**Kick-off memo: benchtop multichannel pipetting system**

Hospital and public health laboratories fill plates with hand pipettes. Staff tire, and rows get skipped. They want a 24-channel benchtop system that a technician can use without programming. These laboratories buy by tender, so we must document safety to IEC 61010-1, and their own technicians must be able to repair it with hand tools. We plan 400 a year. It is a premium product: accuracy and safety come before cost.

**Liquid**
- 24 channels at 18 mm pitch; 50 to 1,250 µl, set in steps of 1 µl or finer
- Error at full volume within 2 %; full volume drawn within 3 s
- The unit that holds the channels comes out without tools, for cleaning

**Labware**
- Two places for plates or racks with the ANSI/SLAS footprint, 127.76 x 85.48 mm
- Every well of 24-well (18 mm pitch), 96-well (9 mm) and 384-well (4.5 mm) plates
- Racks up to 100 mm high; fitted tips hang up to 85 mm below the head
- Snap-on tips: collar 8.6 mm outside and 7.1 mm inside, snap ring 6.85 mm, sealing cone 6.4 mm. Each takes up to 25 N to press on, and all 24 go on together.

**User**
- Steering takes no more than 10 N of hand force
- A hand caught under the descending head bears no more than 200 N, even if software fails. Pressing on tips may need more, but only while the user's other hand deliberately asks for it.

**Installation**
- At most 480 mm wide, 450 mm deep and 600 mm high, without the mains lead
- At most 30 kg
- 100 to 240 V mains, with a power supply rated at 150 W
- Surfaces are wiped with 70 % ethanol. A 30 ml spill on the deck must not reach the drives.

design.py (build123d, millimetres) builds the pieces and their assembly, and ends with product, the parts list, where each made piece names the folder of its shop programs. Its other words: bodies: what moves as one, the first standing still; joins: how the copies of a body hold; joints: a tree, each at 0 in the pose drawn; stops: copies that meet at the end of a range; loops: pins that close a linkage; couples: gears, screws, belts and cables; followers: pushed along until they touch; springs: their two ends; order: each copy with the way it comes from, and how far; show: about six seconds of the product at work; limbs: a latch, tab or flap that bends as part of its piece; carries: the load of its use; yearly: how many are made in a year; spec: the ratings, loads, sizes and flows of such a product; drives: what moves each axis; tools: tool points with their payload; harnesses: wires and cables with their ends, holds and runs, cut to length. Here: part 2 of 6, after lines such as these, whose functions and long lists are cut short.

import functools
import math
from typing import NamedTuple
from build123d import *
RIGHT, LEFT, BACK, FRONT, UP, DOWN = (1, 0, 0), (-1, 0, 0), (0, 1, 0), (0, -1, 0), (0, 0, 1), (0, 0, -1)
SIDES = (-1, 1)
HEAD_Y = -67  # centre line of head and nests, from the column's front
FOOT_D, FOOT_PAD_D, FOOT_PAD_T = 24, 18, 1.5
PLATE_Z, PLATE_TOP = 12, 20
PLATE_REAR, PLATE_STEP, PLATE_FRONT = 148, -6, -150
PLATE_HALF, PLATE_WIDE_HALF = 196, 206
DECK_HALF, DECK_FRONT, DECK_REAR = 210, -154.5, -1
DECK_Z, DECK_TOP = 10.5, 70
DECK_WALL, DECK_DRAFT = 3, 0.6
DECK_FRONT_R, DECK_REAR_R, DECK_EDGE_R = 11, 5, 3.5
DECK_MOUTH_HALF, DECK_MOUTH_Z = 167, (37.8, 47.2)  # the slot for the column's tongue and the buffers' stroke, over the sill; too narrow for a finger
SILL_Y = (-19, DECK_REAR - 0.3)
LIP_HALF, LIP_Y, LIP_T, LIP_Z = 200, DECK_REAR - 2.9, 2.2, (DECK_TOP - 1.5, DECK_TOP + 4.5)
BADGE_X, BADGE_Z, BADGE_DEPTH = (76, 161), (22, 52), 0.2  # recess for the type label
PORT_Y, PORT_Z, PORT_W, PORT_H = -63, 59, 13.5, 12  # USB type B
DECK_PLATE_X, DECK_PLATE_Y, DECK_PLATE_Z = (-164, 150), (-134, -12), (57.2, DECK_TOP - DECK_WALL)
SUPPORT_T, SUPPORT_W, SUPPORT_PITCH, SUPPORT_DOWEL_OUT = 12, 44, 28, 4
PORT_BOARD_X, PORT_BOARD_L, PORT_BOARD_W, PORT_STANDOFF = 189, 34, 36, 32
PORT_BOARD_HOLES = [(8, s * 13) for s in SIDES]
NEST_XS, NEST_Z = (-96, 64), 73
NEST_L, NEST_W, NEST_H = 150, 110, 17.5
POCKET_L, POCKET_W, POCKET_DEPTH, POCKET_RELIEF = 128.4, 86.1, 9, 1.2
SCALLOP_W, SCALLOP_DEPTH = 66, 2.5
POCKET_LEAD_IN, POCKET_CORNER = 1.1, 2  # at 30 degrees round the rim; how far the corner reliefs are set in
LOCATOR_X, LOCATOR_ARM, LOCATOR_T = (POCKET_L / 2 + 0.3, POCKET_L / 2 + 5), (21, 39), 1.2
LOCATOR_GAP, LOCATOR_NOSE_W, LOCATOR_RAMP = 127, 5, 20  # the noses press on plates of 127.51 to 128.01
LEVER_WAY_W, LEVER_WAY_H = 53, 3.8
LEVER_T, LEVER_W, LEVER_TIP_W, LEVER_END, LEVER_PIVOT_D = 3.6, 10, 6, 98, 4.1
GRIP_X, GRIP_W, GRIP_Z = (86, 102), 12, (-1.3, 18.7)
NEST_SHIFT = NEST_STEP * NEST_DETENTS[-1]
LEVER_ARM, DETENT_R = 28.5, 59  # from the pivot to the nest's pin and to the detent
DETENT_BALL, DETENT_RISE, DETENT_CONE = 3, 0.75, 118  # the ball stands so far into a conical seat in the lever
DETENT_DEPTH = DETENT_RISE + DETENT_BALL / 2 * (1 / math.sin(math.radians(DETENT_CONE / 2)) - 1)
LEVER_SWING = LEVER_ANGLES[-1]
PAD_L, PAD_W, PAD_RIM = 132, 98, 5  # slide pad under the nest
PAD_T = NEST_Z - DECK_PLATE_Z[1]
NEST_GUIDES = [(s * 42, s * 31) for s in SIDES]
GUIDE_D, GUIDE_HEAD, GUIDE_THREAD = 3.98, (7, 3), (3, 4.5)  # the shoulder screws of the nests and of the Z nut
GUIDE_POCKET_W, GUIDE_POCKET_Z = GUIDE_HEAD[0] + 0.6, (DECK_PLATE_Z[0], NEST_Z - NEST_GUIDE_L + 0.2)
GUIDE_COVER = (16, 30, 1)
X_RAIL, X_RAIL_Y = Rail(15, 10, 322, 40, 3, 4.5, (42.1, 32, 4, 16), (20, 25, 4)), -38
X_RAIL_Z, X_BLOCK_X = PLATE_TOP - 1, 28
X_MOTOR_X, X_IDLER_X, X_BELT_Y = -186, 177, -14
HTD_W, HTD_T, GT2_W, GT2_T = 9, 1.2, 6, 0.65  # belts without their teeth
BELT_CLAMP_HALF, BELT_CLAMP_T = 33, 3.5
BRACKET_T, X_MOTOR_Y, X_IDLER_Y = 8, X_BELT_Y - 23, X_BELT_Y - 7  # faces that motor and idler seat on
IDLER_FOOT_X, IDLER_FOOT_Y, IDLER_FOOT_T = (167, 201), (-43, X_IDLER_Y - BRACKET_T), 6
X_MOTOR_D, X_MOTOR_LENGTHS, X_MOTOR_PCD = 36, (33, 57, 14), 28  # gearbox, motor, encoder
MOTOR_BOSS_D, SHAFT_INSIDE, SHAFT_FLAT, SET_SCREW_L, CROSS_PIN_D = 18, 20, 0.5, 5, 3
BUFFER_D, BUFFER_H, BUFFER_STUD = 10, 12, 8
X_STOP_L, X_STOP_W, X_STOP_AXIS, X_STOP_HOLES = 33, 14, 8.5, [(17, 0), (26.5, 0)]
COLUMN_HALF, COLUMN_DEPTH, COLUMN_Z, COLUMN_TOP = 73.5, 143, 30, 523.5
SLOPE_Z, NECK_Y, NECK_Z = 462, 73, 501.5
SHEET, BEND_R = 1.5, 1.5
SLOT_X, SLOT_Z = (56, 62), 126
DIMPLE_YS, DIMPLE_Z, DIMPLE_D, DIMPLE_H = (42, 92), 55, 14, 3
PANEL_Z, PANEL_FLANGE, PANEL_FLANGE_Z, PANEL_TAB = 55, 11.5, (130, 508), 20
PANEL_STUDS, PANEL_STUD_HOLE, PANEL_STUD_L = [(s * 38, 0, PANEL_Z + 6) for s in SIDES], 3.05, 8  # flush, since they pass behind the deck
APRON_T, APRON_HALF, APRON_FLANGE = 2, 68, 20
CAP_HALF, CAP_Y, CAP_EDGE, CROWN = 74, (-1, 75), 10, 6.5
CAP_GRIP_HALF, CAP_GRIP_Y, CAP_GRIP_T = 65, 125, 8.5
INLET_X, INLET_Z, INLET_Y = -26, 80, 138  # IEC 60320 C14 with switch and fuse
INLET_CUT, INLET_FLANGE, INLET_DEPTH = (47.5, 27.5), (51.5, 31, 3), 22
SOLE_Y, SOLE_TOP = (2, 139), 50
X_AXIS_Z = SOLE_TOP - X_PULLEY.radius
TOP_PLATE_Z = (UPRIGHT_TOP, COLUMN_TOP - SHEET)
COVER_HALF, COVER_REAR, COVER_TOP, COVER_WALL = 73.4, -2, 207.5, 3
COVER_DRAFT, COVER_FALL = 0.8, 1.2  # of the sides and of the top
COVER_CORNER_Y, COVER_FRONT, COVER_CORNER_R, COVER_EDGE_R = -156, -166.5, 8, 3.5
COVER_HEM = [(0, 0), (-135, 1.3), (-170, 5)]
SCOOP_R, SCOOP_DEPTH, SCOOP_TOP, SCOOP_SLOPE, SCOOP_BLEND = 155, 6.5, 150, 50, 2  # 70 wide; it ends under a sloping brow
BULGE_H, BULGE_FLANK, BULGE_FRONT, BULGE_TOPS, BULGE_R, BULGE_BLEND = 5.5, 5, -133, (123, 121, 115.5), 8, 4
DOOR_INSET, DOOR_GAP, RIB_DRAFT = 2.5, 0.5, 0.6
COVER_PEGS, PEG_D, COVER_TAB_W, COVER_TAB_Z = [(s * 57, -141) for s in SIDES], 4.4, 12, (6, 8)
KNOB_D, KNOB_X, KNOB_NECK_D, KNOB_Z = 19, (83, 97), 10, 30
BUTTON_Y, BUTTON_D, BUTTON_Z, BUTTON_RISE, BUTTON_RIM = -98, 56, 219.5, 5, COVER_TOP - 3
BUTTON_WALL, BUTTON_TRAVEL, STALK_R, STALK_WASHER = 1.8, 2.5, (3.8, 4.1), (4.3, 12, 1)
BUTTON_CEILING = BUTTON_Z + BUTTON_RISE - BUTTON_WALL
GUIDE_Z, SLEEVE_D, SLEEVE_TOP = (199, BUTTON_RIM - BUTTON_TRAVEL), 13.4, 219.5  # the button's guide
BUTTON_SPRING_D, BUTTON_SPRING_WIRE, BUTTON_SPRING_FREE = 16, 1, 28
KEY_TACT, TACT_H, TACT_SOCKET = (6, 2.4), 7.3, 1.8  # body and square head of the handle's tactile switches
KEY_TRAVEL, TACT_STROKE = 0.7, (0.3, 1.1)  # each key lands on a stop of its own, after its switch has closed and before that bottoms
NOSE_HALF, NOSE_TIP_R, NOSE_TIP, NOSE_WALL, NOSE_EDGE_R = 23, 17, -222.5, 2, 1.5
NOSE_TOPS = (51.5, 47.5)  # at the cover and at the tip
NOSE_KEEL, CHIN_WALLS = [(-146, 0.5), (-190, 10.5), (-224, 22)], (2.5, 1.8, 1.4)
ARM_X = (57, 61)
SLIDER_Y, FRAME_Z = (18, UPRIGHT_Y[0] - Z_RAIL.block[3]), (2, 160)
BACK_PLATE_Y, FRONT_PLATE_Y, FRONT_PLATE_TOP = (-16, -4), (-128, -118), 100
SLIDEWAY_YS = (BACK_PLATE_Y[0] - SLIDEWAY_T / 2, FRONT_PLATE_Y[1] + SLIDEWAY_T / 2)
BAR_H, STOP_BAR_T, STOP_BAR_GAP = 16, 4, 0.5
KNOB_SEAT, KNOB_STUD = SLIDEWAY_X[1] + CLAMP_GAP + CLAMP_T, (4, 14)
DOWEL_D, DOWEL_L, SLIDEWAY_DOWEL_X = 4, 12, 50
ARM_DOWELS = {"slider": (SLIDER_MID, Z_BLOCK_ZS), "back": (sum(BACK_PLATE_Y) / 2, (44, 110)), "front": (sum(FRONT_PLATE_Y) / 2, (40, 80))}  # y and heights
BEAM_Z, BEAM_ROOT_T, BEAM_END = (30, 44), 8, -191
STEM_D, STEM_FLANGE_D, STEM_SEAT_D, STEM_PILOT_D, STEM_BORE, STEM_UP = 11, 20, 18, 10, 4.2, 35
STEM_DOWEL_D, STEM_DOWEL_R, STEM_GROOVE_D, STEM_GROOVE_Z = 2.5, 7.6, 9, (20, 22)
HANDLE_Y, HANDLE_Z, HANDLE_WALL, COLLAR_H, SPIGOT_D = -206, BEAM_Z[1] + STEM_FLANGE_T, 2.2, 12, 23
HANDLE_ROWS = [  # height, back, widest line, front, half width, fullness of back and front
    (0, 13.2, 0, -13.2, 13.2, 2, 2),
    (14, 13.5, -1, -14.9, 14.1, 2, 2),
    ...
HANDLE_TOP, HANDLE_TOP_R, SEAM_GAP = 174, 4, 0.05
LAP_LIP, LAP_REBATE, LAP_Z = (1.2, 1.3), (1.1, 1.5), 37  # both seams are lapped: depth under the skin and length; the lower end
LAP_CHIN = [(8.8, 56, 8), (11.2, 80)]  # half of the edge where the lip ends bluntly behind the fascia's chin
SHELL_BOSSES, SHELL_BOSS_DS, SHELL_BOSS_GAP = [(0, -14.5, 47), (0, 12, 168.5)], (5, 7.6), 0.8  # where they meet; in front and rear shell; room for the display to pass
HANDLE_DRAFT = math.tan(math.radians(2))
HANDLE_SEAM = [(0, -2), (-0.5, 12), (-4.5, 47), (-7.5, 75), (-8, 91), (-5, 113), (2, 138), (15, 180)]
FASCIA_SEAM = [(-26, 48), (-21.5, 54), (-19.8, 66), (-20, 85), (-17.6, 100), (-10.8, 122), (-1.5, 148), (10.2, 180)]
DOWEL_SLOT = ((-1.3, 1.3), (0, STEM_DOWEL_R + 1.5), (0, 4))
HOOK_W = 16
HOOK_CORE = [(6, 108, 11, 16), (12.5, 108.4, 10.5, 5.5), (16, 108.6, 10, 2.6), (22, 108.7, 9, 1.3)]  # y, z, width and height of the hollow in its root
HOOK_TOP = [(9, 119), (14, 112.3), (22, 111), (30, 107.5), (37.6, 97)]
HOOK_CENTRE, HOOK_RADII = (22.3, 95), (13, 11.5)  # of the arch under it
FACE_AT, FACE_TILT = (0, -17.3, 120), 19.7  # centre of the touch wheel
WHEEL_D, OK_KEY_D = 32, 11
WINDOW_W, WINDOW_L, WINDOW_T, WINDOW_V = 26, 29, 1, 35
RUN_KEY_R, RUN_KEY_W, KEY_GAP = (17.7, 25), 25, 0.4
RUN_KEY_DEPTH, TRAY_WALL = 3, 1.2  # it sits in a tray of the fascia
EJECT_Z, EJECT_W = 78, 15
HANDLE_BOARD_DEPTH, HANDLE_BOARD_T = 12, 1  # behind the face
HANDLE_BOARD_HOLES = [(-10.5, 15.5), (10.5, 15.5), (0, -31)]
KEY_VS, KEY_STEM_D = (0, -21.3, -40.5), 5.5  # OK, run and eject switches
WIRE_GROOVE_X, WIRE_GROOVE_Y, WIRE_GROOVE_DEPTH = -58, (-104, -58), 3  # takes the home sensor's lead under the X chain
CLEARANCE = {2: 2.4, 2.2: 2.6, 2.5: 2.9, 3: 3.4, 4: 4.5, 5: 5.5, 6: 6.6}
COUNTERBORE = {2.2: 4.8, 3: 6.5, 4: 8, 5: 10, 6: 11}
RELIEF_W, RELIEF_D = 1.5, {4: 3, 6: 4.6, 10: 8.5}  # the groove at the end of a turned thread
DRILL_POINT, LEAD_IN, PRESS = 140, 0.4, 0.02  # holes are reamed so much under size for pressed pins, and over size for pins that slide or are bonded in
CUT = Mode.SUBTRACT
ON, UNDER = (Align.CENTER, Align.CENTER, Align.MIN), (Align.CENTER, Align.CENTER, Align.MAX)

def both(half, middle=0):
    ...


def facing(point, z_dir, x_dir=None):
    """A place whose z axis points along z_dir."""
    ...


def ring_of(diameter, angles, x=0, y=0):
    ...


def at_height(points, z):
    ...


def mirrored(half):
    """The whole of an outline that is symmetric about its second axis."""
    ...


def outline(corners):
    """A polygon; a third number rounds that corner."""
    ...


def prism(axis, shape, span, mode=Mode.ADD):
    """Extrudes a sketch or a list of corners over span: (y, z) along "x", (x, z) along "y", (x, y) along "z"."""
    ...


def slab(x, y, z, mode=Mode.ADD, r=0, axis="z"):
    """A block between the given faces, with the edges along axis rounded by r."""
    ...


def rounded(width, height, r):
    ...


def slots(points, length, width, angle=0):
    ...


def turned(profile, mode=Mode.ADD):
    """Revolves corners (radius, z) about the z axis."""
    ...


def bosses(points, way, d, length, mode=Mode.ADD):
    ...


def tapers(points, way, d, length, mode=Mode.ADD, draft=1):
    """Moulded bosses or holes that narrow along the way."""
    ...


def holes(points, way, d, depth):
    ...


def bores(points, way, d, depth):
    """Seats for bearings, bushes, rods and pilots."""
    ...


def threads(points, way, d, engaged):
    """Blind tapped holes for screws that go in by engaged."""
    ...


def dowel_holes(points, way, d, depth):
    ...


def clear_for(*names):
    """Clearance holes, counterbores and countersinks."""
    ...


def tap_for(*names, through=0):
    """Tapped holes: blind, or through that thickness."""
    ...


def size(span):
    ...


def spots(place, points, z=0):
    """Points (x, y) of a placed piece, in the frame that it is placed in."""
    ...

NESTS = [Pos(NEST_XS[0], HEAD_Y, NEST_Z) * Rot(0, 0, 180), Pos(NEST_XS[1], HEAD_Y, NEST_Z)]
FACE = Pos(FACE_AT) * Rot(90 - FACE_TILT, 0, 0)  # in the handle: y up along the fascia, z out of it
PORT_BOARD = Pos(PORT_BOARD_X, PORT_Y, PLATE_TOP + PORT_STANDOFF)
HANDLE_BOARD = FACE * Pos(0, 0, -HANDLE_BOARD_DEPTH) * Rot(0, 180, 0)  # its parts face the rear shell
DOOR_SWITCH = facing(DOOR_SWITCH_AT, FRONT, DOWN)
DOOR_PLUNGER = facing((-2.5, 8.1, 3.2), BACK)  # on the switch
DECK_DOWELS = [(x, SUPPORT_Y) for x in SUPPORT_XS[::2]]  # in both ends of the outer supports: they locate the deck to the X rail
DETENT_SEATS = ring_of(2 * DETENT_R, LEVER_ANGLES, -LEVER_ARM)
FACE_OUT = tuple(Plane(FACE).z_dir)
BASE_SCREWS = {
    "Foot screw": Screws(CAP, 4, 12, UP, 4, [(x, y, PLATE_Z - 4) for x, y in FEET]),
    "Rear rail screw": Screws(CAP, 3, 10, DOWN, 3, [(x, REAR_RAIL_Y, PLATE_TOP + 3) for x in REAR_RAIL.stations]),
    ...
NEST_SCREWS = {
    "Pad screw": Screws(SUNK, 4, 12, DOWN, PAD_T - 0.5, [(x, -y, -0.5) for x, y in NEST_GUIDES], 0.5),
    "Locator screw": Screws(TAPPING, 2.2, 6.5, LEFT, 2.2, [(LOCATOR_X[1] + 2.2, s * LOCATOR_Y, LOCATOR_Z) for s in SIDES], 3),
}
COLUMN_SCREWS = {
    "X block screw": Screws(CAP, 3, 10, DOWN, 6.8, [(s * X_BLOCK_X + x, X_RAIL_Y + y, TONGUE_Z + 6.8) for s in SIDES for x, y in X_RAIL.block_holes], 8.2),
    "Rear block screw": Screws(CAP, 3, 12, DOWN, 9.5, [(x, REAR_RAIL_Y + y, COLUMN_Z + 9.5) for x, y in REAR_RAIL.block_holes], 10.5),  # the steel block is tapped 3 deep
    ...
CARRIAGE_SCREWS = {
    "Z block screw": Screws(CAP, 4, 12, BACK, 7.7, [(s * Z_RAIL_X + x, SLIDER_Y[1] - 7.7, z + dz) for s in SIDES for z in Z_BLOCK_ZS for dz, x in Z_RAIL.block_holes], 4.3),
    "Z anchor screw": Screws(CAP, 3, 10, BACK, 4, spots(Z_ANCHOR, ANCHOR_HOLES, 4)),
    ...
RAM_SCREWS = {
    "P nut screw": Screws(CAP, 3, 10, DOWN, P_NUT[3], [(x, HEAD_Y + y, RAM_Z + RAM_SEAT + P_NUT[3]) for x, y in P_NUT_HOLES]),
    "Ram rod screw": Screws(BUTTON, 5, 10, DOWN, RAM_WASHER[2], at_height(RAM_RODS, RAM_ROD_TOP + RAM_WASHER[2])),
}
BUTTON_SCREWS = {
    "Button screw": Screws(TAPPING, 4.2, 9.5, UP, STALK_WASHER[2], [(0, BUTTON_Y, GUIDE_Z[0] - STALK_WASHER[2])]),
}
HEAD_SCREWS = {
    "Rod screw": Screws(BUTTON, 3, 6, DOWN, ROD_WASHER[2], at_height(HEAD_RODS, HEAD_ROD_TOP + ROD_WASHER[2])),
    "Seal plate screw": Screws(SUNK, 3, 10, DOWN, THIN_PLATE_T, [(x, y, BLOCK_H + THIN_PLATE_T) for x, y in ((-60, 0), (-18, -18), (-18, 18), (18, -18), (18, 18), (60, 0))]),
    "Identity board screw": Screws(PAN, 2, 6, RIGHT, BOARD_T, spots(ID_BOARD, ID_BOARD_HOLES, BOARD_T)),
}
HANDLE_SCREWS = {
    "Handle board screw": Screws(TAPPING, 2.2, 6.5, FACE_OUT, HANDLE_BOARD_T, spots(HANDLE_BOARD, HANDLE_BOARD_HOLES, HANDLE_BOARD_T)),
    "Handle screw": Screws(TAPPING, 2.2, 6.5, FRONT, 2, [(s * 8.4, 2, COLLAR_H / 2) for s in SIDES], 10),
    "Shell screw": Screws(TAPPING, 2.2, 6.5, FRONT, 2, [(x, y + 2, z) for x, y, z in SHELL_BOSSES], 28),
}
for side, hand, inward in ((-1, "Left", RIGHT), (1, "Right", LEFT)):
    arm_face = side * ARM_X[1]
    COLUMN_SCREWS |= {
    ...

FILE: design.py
SCREWS = BASE_SCREWS | NEST_SCREWS | COLUMN_SCREWS | CARRIAGE_SCREWS | RAM_SCREWS | BUTTON_SCREWS | HEAD_SCREWS | HANDLE_SCREWS


def arm_dowels(x, *plates):
    return [(x, y, z) for y, heights in (ARM_DOWELS[plate] for plate in plates or ARM_DOWELS) for z in heights]


# ---------------------------------------------------------------- outside: base


def make_base_plate():
    thickness = PLATE_TOP - PLATE_Z
    with BuildPart() as plate:
        half = [(PLATE_WIDE_HALF, PLATE_FRONT, 8), (PLATE_WIDE_HALF, PLATE_STEP, 2), (PLATE_HALF, PLATE_STEP, 6.5), (PLATE_HALF, PLATE_REAR, 5)]
        prism("z", mirrored(half), (PLATE_Z, PLATE_TOP))
        slab(both(X_RAIL.length / 2 + 5.5), both(X_RAIL.width / 2 + 0.05, X_RAIL_Y), (X_RAIL_Z, PLATE_TOP), CUT, r=5.5)  # rail seat
        tap_for("Foot screw", "Rear rail screw", "X rail screw", "X stop screw", "X home screw", "X anchor screw", "Idler bracket screw", "Sill screw", through=thickness)
        clear_for("Motor bracket screw", "Support screw")
        dowel_holes(at_height(DECK_DOWELS, PLATE_TOP), DOWN, DOWEL_D + PRESS, SUPPORT_DOWEL_OUT)
        slab(both(6.5, WIRE_GROOVE_X), WIRE_GROOVE_Y, (PLATE_TOP - WIRE_GROOVE_DEPTH, PLATE_TOP), CUT, r=5.5)
        holes(spots(PORT_BOARD, PORT_BOARD_HOLES, -PORT_STANDOFF), DOWN, 3, thickness)
    return plate.part


def make_foot():
    height, screws = PLATE_Z - FOOT_PAD_T, SCREWS["Foot screw"]
    with BuildPart() as foot:
        step = DECK_Z - FOOT_PAD_T - 0.2  # the neck clears the deck housing
        turned([(0, 0), (FOOT_D / 2, 0, 2.5), (FOOT_D / 2, step), (FOOT_PAD_D / 2, step), (FOOT_PAD_D / 2, height), (0, height)])
        holes([(0, 0, 0)], UP, CLEARANCE[screws.d], height)
        holes([(0, 0, 0)], UP, COUNTERBORE[screws.d], height - screws.grip)
    return foot.part


def deck_form(inset):
    """The deck housing as a solid, or with inset the room inside it."""
    half = [(DECK_HALF - inset, DECK_FRONT + inset, DECK_FRONT_R - inset), (DECK_HALF - inset, DECK_REAR - inset, DECK_REAR_R - inset)]
    with BuildPart() as form:
        extrude(Plane.XY.offset(DECK_Z) * outline(mirrored(half)), amount=DECK_TOP - inset - DECK_Z, taper=DECK_DRAFT)
        fillet(form.edges().group_by(Axis.Z)[-1], DECK_EDGE_R - inset)
    return form.part


def make_deck_housing():
    with BuildPart() as badge:
        slab(BADGE_X, both(DECK_WALL / 2, DECK_FRONT), BADGE_Z, r=2, axis="y")
        add(Pos(0, BADGE_DEPTH, 0) * deck_form(0), mode=CUT)
    with BuildPart() as housing:
        add(deck_form(0))
        add([deck_form(DECK_WALL), badge.part], mode=CUT)
        extrude(Plane.XY.offset(LIP_Z[0]) * slots([(0, LIP_Y)], 2 * LIP_HALF, LIP_T), amount=size(LIP_Z), taper=2)  # spill lip
        mouth = [(PLATE_HALF + 2.6, DECK_Z - 1), (PLATE_HALF + 2.3, PLATE_TOP + 0.5), (DECK_MOUTH_HALF + 0.5, PLATE_TOP + 0.5), (DECK_MOUTH_HALF, DECK_MOUTH_Z[1], 2)]
        prism("y", mirrored(mouth), (DECK_REAR - 2 * DECK_WALL, DECK_REAR + 1), CUT)
        for x in NEST_XS:  # windows under the nests
            slab(both(PAD_L / 2 - PAD_RIM + 0.3, x), both(PAD_W / 2 - PAD_RIM + 0.3, HEAD_Y), (DECK_TOP - DECK_WALL, DECK_TOP), CUT, r=4)
        slab(both(2 * DECK_WALL, DECK_HALF), both(PORT_W / 2, PORT_Y), both(PORT_H / 2, PORT_Z), CUT, r=0.8, axis="x")
    return housing.part


def make_nest():
    end, floor = NEST_L / 2, NEST_H - POCKET_DEPTH
    scallop_r = (SCALLOP_W**2 / 4 + SCALLOP_DEPTH**2) / (2 * SCALLOP_DEPTH)
    with BuildPart() as nest:
        prism("z", [(-end, -NEST_W / 2, 2), (end, -NEST_W / 2, 4), (end, NEST_W / 2, 4), (-end, NEST_W / 2, 2)], (0, NEST_H))
        holes([(end - SCALLOP_DEPTH + scallop_r, 0, 0)], UP, 2 * scallop_r, NEST_H)
        with BuildSketch(Plane.XY.offset(floor)):
            Rectangle(POCKET_L, POCKET_W)
            RectangleRounded(POCKET_L - 56, POCKET_W + 2 * POCKET_RELIEF, 3.5)  # the plate bears near its corners only
            with Locations((-POCKET_RELIEF, 0)):
                RectangleRounded(POCKET_L, POCKET_W - 40, 3.5)
            with GridLocations(POCKET_L - 2 * POCKET_CORNER, POCKET_W - 2 * POCKET_CORNER, 2, 2):
                Circle(3.5)
        extrude(amount=POCKET_DEPTH, mode=CUT)
        slab((0, LOCATOR_X[1]), both(LOCATOR_ARM[1] + 2), (floor, NEST_H), CUT, r=3.5)
        rim = rounded(POCKET_L + 2 * POCKET_LEAD_IN, POCKET_W + 2 * POCKET_LEAD_IN, POCKET_CORNER + POCKET_LEAD_IN)
        extrude(Plane(origin=(0, 0, NEST_H), x_dir=RIGHT, z_dir=DOWN) * rim, amount=3, taper=30, mode=CUT)
        slab((-LEVER_ARM - 10, end + 10), both(LEVER_WAY_W / 2), (0, LEVER_WAY_H), CUT, r=7)
        bores([(0, 0, floor)], DOWN, 3 - PRESS, floor)  # the pin that the lever drives
        threads([(x, y, 0) for x, y in NEST_GUIDES], UP, *GUIDE_THREAD)
        clear_for("Locator screw")
    return nest.part

def make_plate_locator():
    """Two spring arms in the nest's end wall. Their noses reach down to the lowest flange, and push the plate against the far wall."""
    (face, back), (root, tip), floor, top = LOCATOR_X, LOCATOR_ARM, NEST_H - POCKET_DEPTH, NEST_H - 0.5
    nose, low = LOCATOR_GAP - POCKET_L / 2, floor + 0.3
    half = [(face, tip), (face + LOCATOR_T, tip), (face + LOCATOR_T, root, 1), (back, root)]
    with BuildPart() as locator:
        prism("z", half + [(x, -y, *r) for x, y, *r in reversed(half)], (low, top))
        slab(LOCATOR_X, both(root), (floor, top))
        for s in SIDES:
            prism("y", [(face, low), (nose, low), (nose, top - (face - nose) / math.tan(math.radians(LOCATOR_RAMP))), (face, top)], sorted((s * (tip - LOCATOR_NOSE_W), s * tip)))
        holes(SCREWS["Locator screw"].seats, LEFT, 1.8, 8)
    return locator.part


def make_lever(stock=0, seats=True):
    """At full swing a flank of its fan lies against the wall of its way in the nest, which spares the pins. stock: what is ground off each face."""
    tip, fan, swing, span = LEVER_TIP_W / 2, DETENT_R - LEVER_ARM, math.radians(LEVER_SWING), (-stock, LEVER_T + stock)
    flank = [(x, (LEVER_WAY_W / 2 + NEST_SHIFT) / math.cos(swing) - (x + LEVER_ARM) * math.tan(swing), 3) for x in (fan - 6, fan + 5)]
    edge = [(-LEVER_ARM - 7, 7, 6), (fan - 20, 7, 10), *flank, (fan + 14, LEVER_W / 2, 6), (GRIP_X[0], LEVER_W / 2), (GRIP_X[0], tip), (LEVER_END, tip, 1)]
    with BuildPart() as lever:
        prism("z", edge + [(x, -y, *r) for x, y, *r in reversed(edge)], span)
        holes([(-LEVER_ARM, 0, -stock)], UP, LEVER_PIVOT_D, size(span))
        prism("z", slots([(0.4, 0)], 4.6, 3.2), span, CUT)
        if seats:
            with Locations(*DETENT_SEATS):
                Cone(DETENT_DEPTH * math.tan(math.radians(DETENT_CONE / 2)), 0, DETENT_DEPTH, align=ON, mode=CUT)
    return lever.part


def make_lever_grip():
    with BuildPart() as grip:
        slab(GRIP_X, both(GRIP_W / 2), GRIP_Z)
        fillet(grip.edges(), 1.2)
        slab((GRIP_X[0], LEVER_END + 0.3), both(LEVER_TIP_W / 2 + 0.2), (-0.2, LEVER_T + 0.2), CUT)
    return grip.part


# ---------------------------------------------------------------- outside: column

SLOPE = math.atan2(NECK_Z - SLOPE_Z, COLUMN_DEPTH - NECK_Y)
ROOF_BEND = math.pi / 2 - SLOPE
OUTER_R = BEND_R + SHEET
ROOF_START = SLOPE_Z - OUTER_R * math.tan(ROOF_BEND / 2)  # where the rear wall begins to bend
ROOF_HALF, ROOF_RELIEF = COLUMN_HALF - SHEET - 0.2, 2


def make_column_shell():
    inner, flat = COLUMN_HALF - SHEET, COLUMN_HALF - OUTER_R
    drop = SHEET * math.tan(ROOF_BEND / 2)
    outside = [(SLOT_X[1], 0), (COLUMN_HALF, 0, OUTER_R), (COLUMN_HALF, COLUMN_DEPTH, OUTER_R)]
    inside = [(SLOT_X[1], SHEET), (inner, SHEET, BEND_R), (inner, COLUMN_DEPTH - SHEET, BEND_R)]
    roof = [(COLUMN_DEPTH, ROOF_START - ROOF_RELIEF), (COLUMN_DEPTH, SLOPE_Z, OUTER_R), (NECK_Y, NECK_Z, BEND_R), (NECK_Y, COLUMN_TOP), (NECK_Y - SHEET, COLUMN_TOP),
            (NECK_Y - SHEET, NECK_Z - drop, OUTER_R), (COLUMN_DEPTH - SHEET, SLOPE_Z - drop, BEND_R), (COLUMN_DEPTH - SHEET, ROOF_START - ROOF_RELIEF)]
    with BuildPart() as wide_roof:  # beyond its bend the roof widens to meet the sides
        prism("x", roof, both(ROOF_HALF))
        uphill = Vector(0, -math.cos(SLOPE), math.sin(SLOPE))
        split(bisect_by=Plane(Vector(0, COLUMN_DEPTH, SLOPE_Z) + uphill * (SLOPE_Z - ROOF_START + ROOF_RELIEF), z_dir=uphill))
    with BuildPart() as shell:
        prism("z", mirrored(outside) + mirrored(inside)[::-1], (COLUMN_Z, COLUMN_TOP))
        prism("x", [(COLUMN_DEPTH, SLOPE_Z), (COLUMN_DEPTH, COLUMN_TOP), (NECK_Y, COLUMN_TOP), (NECK_Y, NECK_Z)], both(COLUMN_HALF), CUT)
        slab(both(COLUMN_HALF), (COLUMN_DEPTH - OUTER_R, COLUMN_DEPTH), (ROOF_START - ROOF_RELIEF, COLUMN_TOP), CUT)
        prism("x", roof, both(flat))
        add(wide_roof.part)
        for face, mode in ((inner, Mode.ADD), (COLUMN_HALF, CUT)):  # dimples
            with Locations(*[facing((s * face, y, DIMPLE_Z), (-s, 0, 0)) for s in SIDES for y in DIMPLE_YS]):
                Cone(DIMPLE_D / 2 + DIMPLE_H, DIMPLE_D / 2, DIMPLE_H, align=ON, mode=mode)
        clear_for("Left shell screw", "Right shell screw")
        slab(both(INLET_CUT[0] / 2 + 1, INLET_X), both(OUTER_R, COLUMN_DEPTH), both(INLET_CUT[1] / 2 + 1, INLET_Z), CUT)
    return shell.part


def make_front_panel():
    half, relief = SLOT_X[0], 2
    with BuildPart() as panel:
        under = COLUMN_TOP - SHEET
        prism("x", [(0, PANEL_Z), (0, COLUMN_TOP, OUTER_R), (PANEL_TAB, COLUMN_TOP), (PANEL_TAB, under), (SHEET, under, BEND_R), (SHEET, PANEL_Z)], both(half))
        for s in SIDES:  # the flanges that line the slots
            root, inner = s * (half - OUTER_R - 1), s * (half - SHEET)
            slab(sorted((root, s * half)), (0, SHEET), (PANEL_FLANGE_Z[0] - relief, PANEL_FLANGE_Z[1] + relief), CUT)
            prism("z", [(root, 0), (s * half, 0, OUTER_R), (s * half, PANEL_FLANGE), (inner, PANEL_FLANGE), (inner, SHEET, BEND_R), (root, SHEET)], PANEL_FLANGE_Z)
        clear_for("Cap screw")
        holes(PANEL_STUDS, BACK, PANEL_STUD_HOLE, SHEET)
    return panel.part


def make_apron():
    inside, top = SHEET + APRON_T, SOLE_TOP + APRON_T
    with BuildPart() as apron:
        rear = SHEET + APRON_FLANGE
        prism("x", [(SHEET, SLOT_Z), (SHEET, SOLE_TOP, BEND_R + APRON_T), (rear, SOLE_TOP), (rear, top), (inside, top, BEND_R), (inside, SLOT_Z)], both(APRON_HALF))
        clear_for("Apron screw")
        holes(PANEL_STUDS, BACK, CLEARANCE[3], inside)
    return apron.part


def crowned(half, bottom, edge, crown):
    """A section with upright sides and an arched top."""
    with BuildSketch() as section:
        with BuildLine():
            Polyline((-half, edge), (-half, bottom), (half, bottom), (half, edge))
            ThreePointArc((half, edge), (0, edge + crown), (-half, edge))
        make_face()
    return section.sketch


def make_top_cap():
    with BuildPart() as cap:
        prism("y", crowned(CAP_HALF, COLUMN_TOP, COLUMN_TOP + CAP_EDGE, CROWN), CAP_Y)
        slab(both(CAP_HALF), (CAP_Y[1], CAP_GRIP_Y), (COLUMN_TOP, COLUMN_TOP + CAP_GRIP_T))
        half = [(CAP_HALF, CAP_Y[0], 3), (CAP_HALF, CAP_Y[1], 2), (CAP_GRIP_HALF, CAP_Y[1], 6.5), (CAP_GRIP_HALF, CAP_GRIP_Y, 3)]
        prism("z", mirrored(half), (COLUMN_TOP, COLUMN_TOP + CAP_EDGE + CROWN + 1), Mode.INTERSECT)
        slab(both(CAP_GRIP_HALF - 8), (CAP_Y[1] + 4, CAP_GRIP_Y - 9), (COLUMN_TOP, COLUMN_TOP + 4), CUT, r=6.5)  # finger hold of the carrying grip
        slab(both(ROOF_HALF), (PANEL_TAB + 2, NECK_Y - SHEET - 0.3), (TOP_PLATE_Z[1], COLUMN_TOP), r=3)  # centres the shell
        clear_for("Cap screw")
    return cap.part


# ---------------------------------------------------------------- outside: carriage

LEAN = math.tan(math.radians(COVER_DRAFT))
COVER_SIDE = Plane((COVER_HALF - LEAN * COVER_REAR, 0, 0), x_dir=(LEAN, 1, 0), z_dir=(1, -LEAN, 0))  # the right side; its axes are y and z


def bulge_outline(grow):
    """The flat of a side bulge, larger at its front and top by grow."""
    rear, middle, front = (z + grow for z in BULGE_TOPS)
    corner = (BULGE_FRONT - grow, front)
    with BuildSketch() as sketch:
        with BuildLine():
            Polyline(corner, (corner[0], -10), (5, -10), (5, rear))
            ThreePointArc((5, rear), (BULGE_FRONT / 2 + 8, middle), corner)
        make_face()
        fillet(sketch.vertices().sort_by_distance((*corner, 0))[0], BULGE_R + grow)
    return sketch.sketch


@functools.cache
def cover_form(inset):
    """The carriage cover as a solid that runs past its rear and lower edges, or with inset the room inside it."""
    with BuildSketch() as plan:
        corner = (COVER_HALF + 1, COVER_CORNER_Y + 1 + inset)
        with BuildLine():
            Polyline(corner, (corner[0], 10), (-corner[0], 10), (-corner[0], corner[1]))
            ThreePointArc((-corner[0], corner[1]), (0, COVER_FRONT + inset), corner)
        make_face()
    with BuildPart() as bulge:
        sunk, shrink = 1, 0.45 * inset
        foot = COVER_SIDE.offset(-inset - sunk) * bulge_outline(BULGE_FLANK * (1 + sunk / BULGE_H) - shrink)
        loft([foot, COVER_SIDE.offset(BULGE_H - inset) * bulge_outline(-shrink)], ruled=True)
        flat = bulge.faces().sort_by(Axis.X)[-1]
        fillet([edge for edge in flat.edges() if edge.center().Z > 0 and edge.center().Y < 0], BULGE_BLEND - inset)
    with BuildPart() as scoop:  # finger room behind the handle
        floor = COVER_FRONT + SCOOP_DEPTH
        with Locations((0, floor - SCOOP_R, -20)):
            Cylinder(SCOOP_R + inset, COVER_TOP, align=ON, rotation=(0, 0, -90))
        split(bisect_by=Plane(Location((0, floor, SCOOP_TOP), (-SCOOP_SLOPE, 0, 0))).offset(inset), keep=Keep.BOTTOM)
        fillet(scoop.edges().sort_by(Axis.Y)[-1], SCOOP_BLEND + inset)
    with BuildPart() as form:
        for y in (4, COVER_FRONT - 1):
            narrower, lower = (inset + math.tan(math.radians(angle)) * (COVER_REAR - y) for angle in (COVER_DRAFT, COVER_FALL))
            with BuildSketch(Plane.XZ.offset(-y)):
                add(crowned(COVER_HALF - narrower, -8, COVER_TOP - lower, CROWN))
        loft(ruled=True)
        prism("z", plan.sketch, (-10, COVER_TOP + 2 * CROWN), Mode.INTERSECT)
        fillet([edge for edge in form.edges() if edge.center().Y < BULGE_FRONT and 50 < edge.center().Z < 150], COVER_CORNER_R - inset)
        fillet([edge for edge in form.edges() if edge.center().Z > 150 and edge.center().Y < 0], COVER_EDGE_R - inset)
        add([bulge.part, bulge.part.mirror(Plane.YZ)])
        feet = [edge for edge in form.edges(Select.NEW) if edge.center().Z > 0 and edge.center().Y < 0]
        fillet(feet, BULGE_BLEND + inset)
        add(scoop.part, mode=CUT)
        fillet([edge for edge in form.edges(Select.NEW) if edge.center().Z > 0], COVER_EDGE_R - inset)
    return form.part


def trim_cover():
    """Cuts off what lies behind the cover's rear edge or below its hem."""
    top = COVER_TOP + 2 * CROWN
    prism("x", [(COVER_REAR, 0), *COVER_HEM[1:], (COVER_HEM[-1][0], top), (COVER_REAR, top)], both(COVER_HALF + 2 * BULGE_H), Mode.INTERSECT)


def make_carriage_cover(drilled=True):
    with BuildPart() as tabs:  # they drop over the chin plate's pegs, so that the cover can't swing on its two screws
        section = slots([(x, sum(COVER_TAB_Z) / 2) for x, _ in COVER_PEGS], COVER_TAB_W, size(COVER_TAB_Z))
        extrude(Plane.XZ.offset(-COVER_PEGS[0][1] - 5) * section, amount=30, taper=-RIB_DRAFT)
        add(cover_form(COVER_WALL / 2), mode=Mode.INTERSECT)
    with BuildPart() as cover:
        add(cover_form(0))
        trim_cover()
        add(cover_form(COVER_WALL), mode=CUT)
        add(tabs.part)
        extrude(COVER_SIDE * bulge_outline(-DOOR_INSET), amount=2 * BULGE_H, dir=COVER_SIDE.z_dir, mode=CUT)
        prism("y", mirrored([(NOSE_HALF + 0.4, -1), (NOSE_HALF + 0.4, NOSE_TOPS[0] + 0.5, 2)]), (COVER_FRONT - 1, COVER_CORNER_Y + 2), CUT)
        holes([(0, BUTTON_Y, BUTTON_Z)], DOWN, BUTTON_D + 1.4, 40)
        if drilled:
            holes(at_height(COVER_PEGS, 0), UP, PEG_D + 0.4, 2 * COVER_TAB_Z[1])
            for screws in (SCREWS["Left cover screw"], SCREWS["Right cover screw"]):
                holes(screws.seats, screws.out, 2.24 * screws.d, 1)
                holes(screws.seats, screws.way, CLEARANCE[screws.d], 2 * COVER_WALL)
            clear_for("Left cover screw", "Right cover screw")
    return cover.part


def make_door():
    plunger, middle = (DOOR_SWITCH * DOOR_PLUNGER).position, COVER_SIDE.offset(BULGE_H - COVER_WALL / 2)
    with BuildPart() as ribs:  # three carry the head clamp, and a tall one presses the door switch
        rows = [(HEAD_Y, KNOB_Z + k * (BAR_H / 2 - 1)) for k in (-1, 0, 1)]
        extrude(Plane.YZ.offset(KNOB_SEAT) * slots(rows, BACK_PLATE_Y[0] - FRONT_PLATE_Y[1], 1.8), amount=10, taper=-RIB_DRAFT)
        extrude(Plane.YZ.offset(plunger.X) * slots([(plunger.Y, plunger.Z)], 8, 2.2, 90), amount=25, taper=-RIB_DRAFT)
        split(bisect_by=middle, keep=Keep.BOTTOM)
    with BuildPart() as door:
        extrude(middle * bulge_outline(-DOOR_INSET - DOOR_GAP), amount=COVER_WALL / 2, both=True)
        trim_cover()
        add(ribs.part)
        holes([(KNOB_SEAT, SLIDEWAY_YS[0], KNOB_Z)], RIGHT, KNOB_NECK_D + 0.6, 10)
    return door.part


def make_knob():
    """The face that bears on the head clamp lies on z = 0."""
    r, neck, (low, high) = KNOB_D / 2, KNOB_NECK_D / 2, (x - KNOB_SEAT for x in KNOB_X)
    with BuildPart() as knob:
        turned([*threaded_end(*KNOB_STUD), (neck, 0), (neck, low), (r - 0.6, low), (r, low + 0.6), (r, high - 0.8), (r - 0.8, high), (0, high)])
    return knob.part


def threaded_end(d, length):
    """Corners of a stud below z = 0, with its chamfer and its relief groove."""
    r, root = d / 2, RELIEF_D[d] / 2
    return [(0, -length), (root, -length), (r, r - root - length), (r, -RELIEF_W), (root, -RELIEF_W), (root, 0)]


def make_load_button():
    """Its stalk runs in the guide's sleeve, and the screw in the stalk's end presses the load switch."""
    r, wall, top, end = BUTTON_D / 2, BUTTON_WALL, BUTTON_Z + BUTTON_RISE, GUIDE_Z[0]
    shoulder, inside, seat = (r - 0.2, BUTTON_Z - 3), (r - wall - 0.2, BUTTON_Z - 3.4), (BUTTON_SPRING_D / 2 + 1, BUTTON_CEILING)
    with BuildPart() as button:
        with BuildSketch(Plane.XZ):
            with BuildLine():
                Spline((0, top), (r - 8, top - 1.2), shoulder, tangents=((1, 0), (0.2, -1)))
                Polyline(shoulder, (r, BUTTON_RIM + 1.6), (r + 2, BUTTON_RIM + 1.6), (r + 2, BUTTON_RIM), (r - wall, BUTTON_RIM), inside)
                Spline(seat, (r - 8.4, top - 1.2 - wall), inside, tangents=((1, 0), (0.2, -1)))
                Polyline(seat, (STALK_R[1], BUTTON_CEILING), (STALK_R[0], end), (1.85, end), (1.55, BUTTON_CEILING), (0, BUTTON_CEILING), (0, top))
            make_face()
        revolve(axis=Axis.Z)
    return button.part


def nose_plan(inset):
    half, tip = NOSE_HALF - inset, NOSE_TIP + inset
    return outline(mirrored([(half + 0.45, FRONT_PLATE_Y[0]), (half, COVER_FRONT - 4, 60), (NOSE_TIP_R - inset, tip, NOSE_TIP_R - 1 - inset)]))


def above_keel(heights):
    """The side view of a band on the nose's curved underside; heights: at its root, middle and tip."""
    rear, over = FRONT_PLATE_Y[1], [(y, z + height) for (y, z), height in zip(NOSE_KEEL, heights)]
    with BuildSketch() as sketch:
        with BuildLine():
            ThreePointArc(*NOSE_KEEL)
            Line(NOSE_KEEL[-1], over[-1])
            ThreePointArc(*over[::-1])
            Polyline(over[0], (rear, over[0][1]), (rear, NOSE_KEEL[0][1]), NOSE_KEEL[0])
        make_face()
    return sketch.sketch


def trim_nose():
    """Cuts off what lies below the keel, and makes room for the chin plate."""
    step, root = NOSE_KEEL[0][0] - 0.3, FRONT_PLATE_Y[0]
    prism("x", above_keel((60, 60, 60)), both(2 * NOSE_HALF), Mode.INTERSECT)
    prism("x", [(step, -1), (step, FRAME_Z[0] + 0.3), (root, FRAME_Z[0] + 0.6), (root, -1)], both(2 * NOSE_HALF), CUT)


def nose_form(inset):
    root, tip = (z - inset for z in NOSE_TOPS)
    with BuildPart() as form:
        prism("z", nose_plan(inset), (-5, root + 5))
        split(bisect_by=Plane((0, COVER_CORNER_Y, root), z_dir=(0, tip - root, COVER_CORNER_Y - NOSE_TIP)), keep=Keep.BOTTOM)
        fillet([edge for edge in form.faces().sort_by(Axis.Z)[-1].edges() if edge.center().Y < FRONT_PLATE_Y[0] - 1], 2.5 - inset)
    return form.part


def make_nose():
    root = FRONT_PLATE_Y[0]
    with BuildPart() as nose:
        add(nose_form(0))
        slab(both(NOSE_HALF + 11), (root - 3, root), (28, 50), r=2, axis="y")  # ears
        add(nose_form(NOSE_WALL), mode=CUT)
        trim_nose()
        skin = nose_form(0).shell()
        keel = nose.faces().filter_by(GeomType.CYLINDER).sort_by(SortBy.RADIUS)[-1]
        fillet([edge for edge in keel.edges() if skin.distance_to(edge @ 0.5) < 0.01], NOSE_EDGE_R)
        prism("z", mirrored([(NOSE_HALF - 3, COVER_CORNER_Y + 3, 2), (NOSE_HALF - 2.6, root)]), (BEAM_Z[1], 60), CUT)  # the leads rise here
        holes([(0, HANDLE_Y, BEAM_Z[1])], UP, STEM_FLANGE_D + 2, 10)
        clear_for("Nose screw")
    return nose.part


def make_chin_plate():
    with BuildPart() as chin:
        prism("x", above_keel(CHIN_WALLS), both(NOSE_HALF))
        prism("z", nose_plan(NOSE_WALL + 0.4), (-5, 40), Mode.INTERSECT)
        slab(both(ARM_X[1] + 5), (NOSE_KEEL[0][0], FRONT_PLATE_Y[1]), (FRAME_Z[0] - 3, FRAME_Z[0]), r=3)
        tapers(at_height(COVER_PEGS, FRAME_Z[0]), UP, PEG_D, COVER_TAB_Z[1], draft=2)
        clear_for("Chin screw")
    return chin.part


# ---------------------------------------------------------------- outside: handle


def handle_section(row, inset):
    height, back, widest, front, half, full_back, full_front = row
    points = []
    for k in range(24):
        across, along = math.sin(k * math.tau / 24), math.cos(k * math.tau / 24)
        depth, power = (back - widest, full_back) if along > 0 else (widest - front, full_front)
        reach = (abs(across) ** power + abs(along) ** power) ** (-1 / power)
        y = (depth - inset) * reach * along
        points.append(Vector((half - inset - HANDLE_DRAFT * abs(y)) * reach * across, widest + y, height))
    return Wire([Edge.make_spline(points, periodic=True, parameters=list(range(25)))])


def handle_corners(inset, low):
    """The front view that rounds the handle's top corners."""
    half = HANDLE_ROWS[-2][4] + 0.6 - inset
    return mirrored([(half, low), (half, HANDLE_TOP + 0.1 - inset, HANDLE_TOP_R + 1 - inset)])


@functools.cache
def handle_form(inset):
    """The handle as a solid, or with inset the room inside it."""
    back, top = HANDLE_ROWS[-1][1] - inset, HANDLE_TOP - inset
    with BuildPart() as form:
        add(Solid.make_loft([handle_section(row, inset) for row in HANDLE_ROWS]))
        prism("x", [(-40, -1), (back, -1), (back, top - 1.5, 7 - inset), (HANDLE_ROWS[-1][2], top), (-40, top - 1)], both(30), Mode.INTERSECT)
        prism("y", handle_corners(inset, -1), both(40), Mode.INTERSECT)
    return form.part


def before(seam, shift=0):
    """The side view of all that lies in front of a seam."""
    line = [(y + shift, z) for y, z in seam]
    with BuildSketch() as sketch:
        with BuildLine():
            Spline(*line)
            Polyline(line[-1], (-50, line[-1][1]), (-50, line[0][1]), line[0])
        make_face()
    return sketch.sketch


def shell_lap(inset, length):
    """What the rear shell's lip takes from the front shell. Its flanks run straight in the way that the shells close."""
    side = [(half - inset, height) for height, _, _, _, half, _, _ in HANDLE_ROWS]
    with BuildSketch() as view:
        with BuildLine():
            Spline(*side)
            Polyline(side[-1], (0, side[-1][1]), (0, 0), side[0])
        make_face()
        mirror(about=Plane.YZ)
    with BuildPart() as lap:
        prism("y", view.sketch, both(25))
        prism("y", handle_corners(inset + 0.1, LAP_Z + inset), both(30), Mode.INTERSECT)
        prism("x", before(HANDLE_SEAM, -length), both(30), CUT)
    return lap.part


def fascia_lap(inset, length):
    """What the front shell's lip takes from the fascia."""
    with BuildPart() as lap:
        add(handle_form(inset))
        prism("x", before(FASCIA_SEAM, -length), both(30), CUT)
    return lap.part


def chin_opening():
    with BuildPart() as opening:
        extrude(Plane.XZ.offset(-FASCIA_SEAM[2][0]) * outline(mirrored(LAP_CHIN)), amount=2 * HANDLE_WALL, taper=2)
    return opening.part


def cut_at_seam(seam, lap):
    """Takes off what lies in front of a seam, but for the lip."""
    with BuildPart(mode=Mode.PRIVATE) as offcut:
        prism("x", before(seam, SEAM_GAP), both(30))
        add(lap, mode=CUT)
    add(offcut.part, mode=CUT)


def shell_bosses(way, d):
    """A shell's two screw bosses; the upper one hangs from the roof by a web."""
    with BuildPart() as posts:
        tapers(SHELL_BOSSES, way, d, 32, draft=-RIB_DRAFT)
        extrude(facing(Vector(SHELL_BOSSES[1]) + (0, 0, 3) + Vector(way) * 0.7, way) * rounded(3, 6, 0.5), amount=12, taper=-RIB_DRAFT)
        add(handle_form(0.75 * HANDLE_WALL), mode=Mode.INTERSECT)
        prism("x", before(FASCIA_SEAM, SHELL_BOSS_GAP), both(30), CUT)
    return posts.part


def drafted_band(seam, low, high, mode=Mode.ADD):
    """A level band that widens from a seam at that y toward front and back."""
    prism("x", [(seam + y, z) for y, z in ((0, low), (30, low - 0.5), (30, high + 0.5), (0, high), (-30, high + 0.5), (-30, low - 0.5))], both(30), mode)


@functools.cache
def handle_skin():
    """Both shells and the fascia as one hollow body, with the split socket and the two ribs that grip the stem."""
    (low, high), r, rib = STEM_GROOVE_Z, STEM_D / 2 + 0.05, STEM_GROOVE_D / 2 + 0.1
    with BuildPart() as room:
        add(handle_form(HANDLE_WALL))
        for band in ((-5, COLLAR_H + HANDLE_WALL), (low + 0.1, high - 0.15), (STEM_UP - 2.6, STEM_UP - 0.7)):
            drafted_band(HANDLE_ROWS[2][2], *band, CUT)
    with BuildPart() as waist:  # leaves a sleeve and two screw bosses inside the collar
        drafted_band(0, HANDLE_WALL, COLLAR_H - 1.2)
        Cylinder(r + 2, COLLAR_H, align=ON, mode=CUT)
        tapers(SCREWS["Handle screw"].seats, FRONT, 5.2, 12, CUT)
    with BuildPart() as step:
        drafted_band(0, -5, COLLAR_H + 0.2)
        Cylinder(SPIGOT_D / 2, 4 * COLLAR_H, mode=CUT)
    with BuildPart() as skin:
        add(handle_form(0))
        for hollow in (step, waist, room):
            add(hollow.part, mode=CUT)
        drafted_band(0, -5, 0.02, CUT)
        turned([(0, 0), (r, 0), (r, low - 1), (rib, low - 1), (rib, high + 1), (r, high + 1), (r, STEM_UP + 1), (0, STEM_UP + 1)], CUT)
        for half, seam, span in ((rib, -1.6, (low - 1, high + 1)), (r, -3.1, (STEM_UP - 4, STEM_UP + 1))):
            slab(both(half), (seam, 0), span, CUT)  # opens the ribs as far as the seam
        slab(*DOWEL_SLOT, CUT)  # the dowel clocks the handle
    return skin.part


def hook_arch():
    """The room for the finger under the hook; it widens to both sides."""
    with BuildPart() as half:
        for x, grow in ((0, 1), (60, 1.12)):
            with BuildSketch(Plane.YZ.offset(x)):
                with Locations(HOOK_CENTRE):
                    Ellipse(*(grow * r for r in HOOK_RADII), rotation=180)
                    Rectangle(60, 30, align=(Align.CENTER, Align.MIN), mode=Mode.INTERSECT)
        loft(ruled=True)
        mirror(about=Plane.YZ)
    return half.part


def hook_hollow():
    with BuildPart() as hollow:
        loft([Plane.XZ.offset(-y) * Pos(0, z) * rounded(width, height, 0.5) for y, z, width, height in HOOK_CORE], ruled=True)
    return hollow.part


def make_rear_shell():
    (root, *_, tip), level = HOOK_TOP, HOOK_CENTRE[1] + 0.5
    with BuildSketch() as profile:
        with BuildLine():
            Spline(*HOOK_TOP)
            Polyline(tip, (tip[0] - 3, level), (6, level), (6, root[1]), root)
        make_face()
    with BuildPart() as hook:
        prism("x", profile.sketch, both(HOOK_W))
        prism("z", mirrored([(HOOK_W / 2 + 1, 0), (HOOK_W / 2 - 1, tip[0] + 0.5, 6)]), (90, 125), Mode.INTERSECT)
        add([hook_arch(), handle_form(HANDLE_WALL / 2)], mode=CUT)
    with BuildPart() as shell:
        add(handle_skin())
        cut_at_seam(HANDLE_SEAM, shell_lap(*LAP_LIP))
        add([hook.part, shell_bosses(BACK, SHELL_BOSS_DS[1])])
        add(hook_hollow(), mode=CUT)
        with BuildSketch(Plane((0, 16.8, 155), x_dir=RIGHT, z_dir=(0, 1, -0.25))):  # oval hollow in the back
            SlotOverall(16, 9, rotation=90)
        extrude(amount=3, mode=CUT)
        holes([(x, 6, 123) for x in (-3.5, 0, 3.5)], BACK, 1.8, 8)  # for the sounder
        clear_for("Handle screw")
        tapers(SCREWS["Shell screw"].seats, BACK, COUNTERBORE[2.2], SCREWS["Shell screw"].sink, CUT, draft=-RIB_DRAFT)
        holes(SCREWS["Handle screw"].seats + SCREWS["Shell screw"].seats, FRONT, CLEARANCE[2.2], 4)
    return shell.part


def make_front_shell():
    with BuildPart() as shell:
        add(handle_skin())
        prism("x", before(HANDLE_SEAM, -SEAM_GAP), both(30), Mode.INTERSECT)
        add(shell_lap(*LAP_REBATE), mode=CUT)
        cut_at_seam(FASCIA_SEAM, fascia_lap(*LAP_LIP))
        add(chin_opening(), mode=CUT)
        add(shell_bosses(FRONT, SHELL_BOSS_DS[0]))
        tapers(SCREWS["Handle screw"].seats + SCREWS["Shell screw"].seats, FRONT, 1.85, 7.5, CUT)
    return shell.part


def make_collar():
    with BuildPart() as collar:
        add(handle_form(0))
        split(bisect_by=Plane.XY.offset(COLLAR_H), keep=Keep.BOTTOM)
        holes([(0, 0, 0)], UP, SPIGOT_D + 0.2, COLLAR_H)
    return collar.part


def run_key_outline(grow):
    with BuildSketch() as sketch:
        Circle(RUN_KEY_R[1] + grow)
        Circle(RUN_KEY_R[0] - grow, mode=CUT)
        Rectangle(RUN_KEY_W + 2 * grow, 30, align=(Align.CENTER, Align.MAX), mode=Mode.INTERSECT)
        fillet(sketch.vertices(), 1)
    return sketch.sketch

def make_fascia():
    floor = -RUN_KEY_DEPTH - KEY_TRAVEL
    with BuildPart() as posts:  # carry the board
        tapers(spots(HANDLE_BOARD, HANDLE_BOARD_HOLES), FACE_OUT, 4.3, HANDLE_BOARD_DEPTH, draft=-RIB_DRAFT)
        extrude(FACE * Pos(0, WINDOW_V, -WINDOW_T) * rounded(WINDOW_W + 3, WINDOW_L + 3, 2), amount=-1.3)  # the window's ledge
        extrude(FACE * Pos(0, 0, floor - TRAY_WALL) * run_key_outline(KEY_GAP + TRAY_WALL), amount=TRAY_WALL - floor, taper=-1)  # the run key's tray
        add(handle_form(HANDLE_WALL / 2), mode=Mode.INTERSECT)
    with BuildPart() as openings:
        extrude(Plane.XY.offset(floor) * run_key_outline(KEY_GAP), amount=3 - floor, taper=-1)
        tapers([(0, 0, 1)], DOWN, WHEEL_D + 0.4, 7, draft=-1)
        extrude(Pos(0, KEY_VS[2], 4 - HANDLE_BOARD_DEPTH) * rounded(KEY_TACT[0] + 1, KEY_TACT[0] + 1, 0.5), amount=-2, taper=-2)  # room for the eject switch
        slab(both(WINDOW_W / 2 - 1), both(WINDOW_L / 2 - 1, WINDOW_V), (-4, 3))
        slab(both(WINDOW_W / 2 + 0.15), both(WINDOW_L / 2 + 0.15, WINDOW_V), (-WINDOW_T, 3), r=1)
    with BuildPart() as fascia:
        add(handle_skin())
        prism("x", before(FASCIA_SEAM, -SEAM_GAP), both(30), Mode.INTERSECT)
        add(fascia_lap(*LAP_REBATE), mode=CUT)
        add(posts.part)
        add(FACE * openings.part, mode=CUT)
        tapers(spots(HANDLE_BOARD, HANDLE_BOARD_HOLES), FACE_OUT, 1.8, 7.5, CUT)
        holes(spots(HANDLE_BOARD, [(0, v) for v in KEY_VS[1:]]), FACE_OUT, KEY_STEM_D + 2 * KEY_GAP, HANDLE_BOARD_DEPTH)
    return fascia.part


def make_window():
    with BuildPart() as window:
        slab(both(WINDOW_W / 2), both(WINDOW_L / 2), (0, WINDOW_T), r=1)
    return window.part


KEY_FOOT = TACT_H - TACT_SOCKET - HANDLE_BOARD_DEPTH


def key_socket(v, place=Location()):
    """Takes the square head of a switch."""
    with Locations(place * Pos(0, v, KEY_FOOT)):
        Box(KEY_TACT[1] + 0.2, KEY_TACT[1] + 0.2, TACT_SOCKET, align=ON, mode=CUT)


def make_ok_key():
    """Its skirt lands on the board, round the switch"""
    r, skirt = OK_KEY_D / 2, KEY_TRAVEL - HANDLE_BOARD_DEPTH
    with BuildPart() as key:
        turned([(0, KEY_FOOT), (r - 1, KEY_FOOT), (r - 1, skirt), (r, skirt), (r, 0.4, 1), (0, 0.4)])
        key_socket(KEY_VS[0])
    return key.part


def make_run_key():
    with BuildPart() as key:
        prism("z", run_key_outline(0), (-RUN_KEY_DEPTH, 1.8))
        fillet(key.edges().group_by(Axis.Z)[-1], 0.8)
        bosses([(0, KEY_VS[1], KEY_FOOT)], UP, KEY_STEM_D, -KEY_FOOT)
        key_socket(KEY_VS[1])
    return key.part


def make_eject_button():
    front = HANDLE_ROWS[6][3]
    with BuildPart() as button:
        for out, width, high, low in ((-2, EJECT_W + 1, 5.5, 15), (1.5, EJECT_W, 5, 9.5), (4.5, EJECT_W - 1, 4.8, 5.2), (7.5, EJECT_W - 4, 3.6, 3.2), (9, 5, 1.4, 1.2)):
            with BuildSketch(Plane.XZ.offset(out - front)):
                with Locations((0, EJECT_Z + (high - low) / 2)):
                    add(oval(width, high + low))
        loft()
        add(handle_form(-KEY_TRAVEL * math.cos(math.radians(FACE_TILT))), mode=CUT)
        bosses(spots(FACE, [(0, KEY_VS[2])], KEY_FOOT), FACE_OUT, KEY_STEM_D, 3.4)
        key_socket(KEY_VS[2], FACE)
    return button.part


def oval(width, height):
    with BuildSketch() as sketch:
        with BuildLine():
            Spline(*[(x * width, y * height) for x, y in ring_of(1, range(0, 360, 30))], periodic=True)
        make_face()
    return sketch.sketch


# ---------------------------------------------------------------- inside the base


def make_deck_plate():
    thickness = size(DECK_PLATE_Z)
    with BuildPart() as plate:
        slab(DECK_PLATE_X, DECK_PLATE_Y, DECK_PLATE_Z, r=5)
        clear_for("Deck screw")
        bores(at_height(DECK_DOWELS[:1], DECK_PLATE_Z[0]), UP, DOWEL_D + PRESS, thickness)
        prism("z", slots(DECK_DOWELS[1:], DOWEL_D + 3, DOWEL_D + PRESS), DECK_PLATE_Z, CUT)
        for nest in NESTS:
            holes(spots(nest, [seat[:2] for seat in SCREWS["Pad screw"].seats], -PAD_T), DOWN, 4, thickness)
            bores(spots(nest, [(-LEVER_ARM, 0)], -PAD_T), DOWN, 4 - PRESS, thickness)  # lever pivot
            holes(spots(nest, [(DETENT_R - LEVER_ARM, 0)], -PAD_T), DOWN, 5, thickness)  # ball plunger
            for width, span in ((4.05, DECK_PLATE_Z), (GUIDE_POCKET_W, GUIDE_POCKET_Z)):  # slots for the nest guides, and pockets for their heads
                prism("z", slots([point[:2] for point in spots(nest, NEST_GUIDES)], width + 2 * NEST_SHIFT, width, 90), span, CUT)
    return plate.part


def make_guide_cover():
    """Closes a nest guide's pocket from below, so that no spill drips onto the X drive. Its upper face lies on z = 0."""
    width, length, thickness = GUIDE_COVER
    with BuildPart() as cover:
        slab(both(width / 2), both(length / 2), (-thickness, 0), r=3)
    return cover.part


def make_deck_support():
    height = DECK_PLATE_Z[0] - PLATE_TOP
    with BuildPart() as support:
        slab(both(SUPPORT_T / 2), both(SUPPORT_W / 2), (0, height))
        for z, way in ((0, UP), (height, DOWN)):
            threads([(0, s * SUPPORT_PITCH / 2, z) for s in SIDES], way, 5, 8)
            dowel_holes([(0, 0, z)], way, DOWEL_D - PRESS, DOWEL_L - SUPPORT_DOWEL_OUT)
    return support.part


def make_slide_pad():
    rim = DECK_TOP - NEST_Z
    with BuildPart() as pad:
        slab(both(PAD_L / 2), both(PAD_W / 2), (rim, 0), r=5)
        slab(both(PAD_L / 2 - PAD_RIM), both(PAD_W / 2 - PAD_RIM), (-PAD_T, rim), r=4)
        clear_for("Pad screw")
        prism("z", slots(NEST_GUIDES, 5.5 + 2 * NEST_SHIFT, 5.5, 90), (-PAD_T, 0), CUT)
        holes([(-LEVER_ARM, 0, 0)], DOWN, CLEARANCE[4], PAD_T)
        holes([(DETENT_R - LEVER_ARM, 0, 0)], DOWN, CLEARANCE[5], PAD_T)
    return pad.part


def make_x_motor_bracket():
    half, top = X_MOTOR_D / 2 + 1, SOLE_TOP + 10
    left, right = both(half, X_MOTOR_X)
    with BuildPart() as bracket:
        prism("y", [(left, PLATE_TOP), (right, PLATE_TOP), (right, top, 5), (left, top, 5)], (X_MOTOR_Y, X_MOTOR_Y + BRACKET_T))
        bores([(X_MOTOR_X, X_MOTOR_Y, X_AXIS_Z)], BACK, MOTOR_BOSS_D + 0.2, BRACKET_T)
        clear_for("X motor screw")
        tap_for("Motor bracket screw")
    return bracket.part


def make_idler_bracket():
    screws = SCREWS["Idler bracket screw"]
    with BuildPart() as bracket:
        slab(IDLER_FOOT_X, (IDLER_FOOT_Y[1], X_IDLER_Y), (PLATE_TOP, SOLE_TOP - 2))
        slab(IDLER_FOOT_X, IDLER_FOOT_Y, (PLATE_TOP, PLATE_TOP + IDLER_FOOT_T))
        prism("z", slots([seat[:2] for seat in screws.seats], 9.5, CLEARANCE[screws.d]), (PLATE_TOP, PLATE_TOP + IDLER_FOOT_T), CUT)  # belt tension
        tap_for("Idler screw", through=BRACKET_T)
    return bracket.part


def make_sill():
    """Closes the deck's rear wall under the column's tongue, and so keeps fingers and spills from the X drive."""
    (front, rear), top, flat = SILL_Y, DECK_MOUTH_Z[0], PLATE_TOP + SHEET
    with BuildPart() as sill:
        prism("x", [(rear, top), (rear, PLATE_TOP, OUTER_R), (front, PLATE_TOP), (front, flat), (rear - SHEET, flat, BEND_R), (rear - SHEET, top)], both(DECK_MOUTH_HALF - 0.5))
        clear_for("Sill screw")
    return sill.part


def make_x_stop():
    """Its buffer seats on x = 0."""
    screws = SCREWS["X stop screw"]
    with BuildPart() as stop:
        slab((0, X_STOP_L), both(X_STOP_W / 2), (0, X_STOP_W))
        holes(at_height(X_STOP_HOLES, 0), UP, CLEARANCE[screws.d], screws.grip)
        holes(at_height(X_STOP_HOLES, screws.grip), UP, COUNTERBORE[screws.d], screws.sink)
        threads([(0, 0, X_STOP_AXIS)], RIGHT, 4, BUFFER_STUD)
    return stop.part


def make_belt_clamp():
    with BuildPart() as clamp:
        slab(both(BELT_CLAMP_HALF), (X_BELT_Y - 14, X_BELT_Y + 7), (SOLE_TOP, SOLE_TOP + BELT_CLAMP_T), r=2)
        slab(both(BELT_CLAMP_HALF), both(HTD_W / 2 + 0.2, X_BELT_Y), (SOLE_TOP, SOLE_TOP + HTD_T - 0.2), CUT)
        clear_for("Belt clamp screw")
    return clamp.part
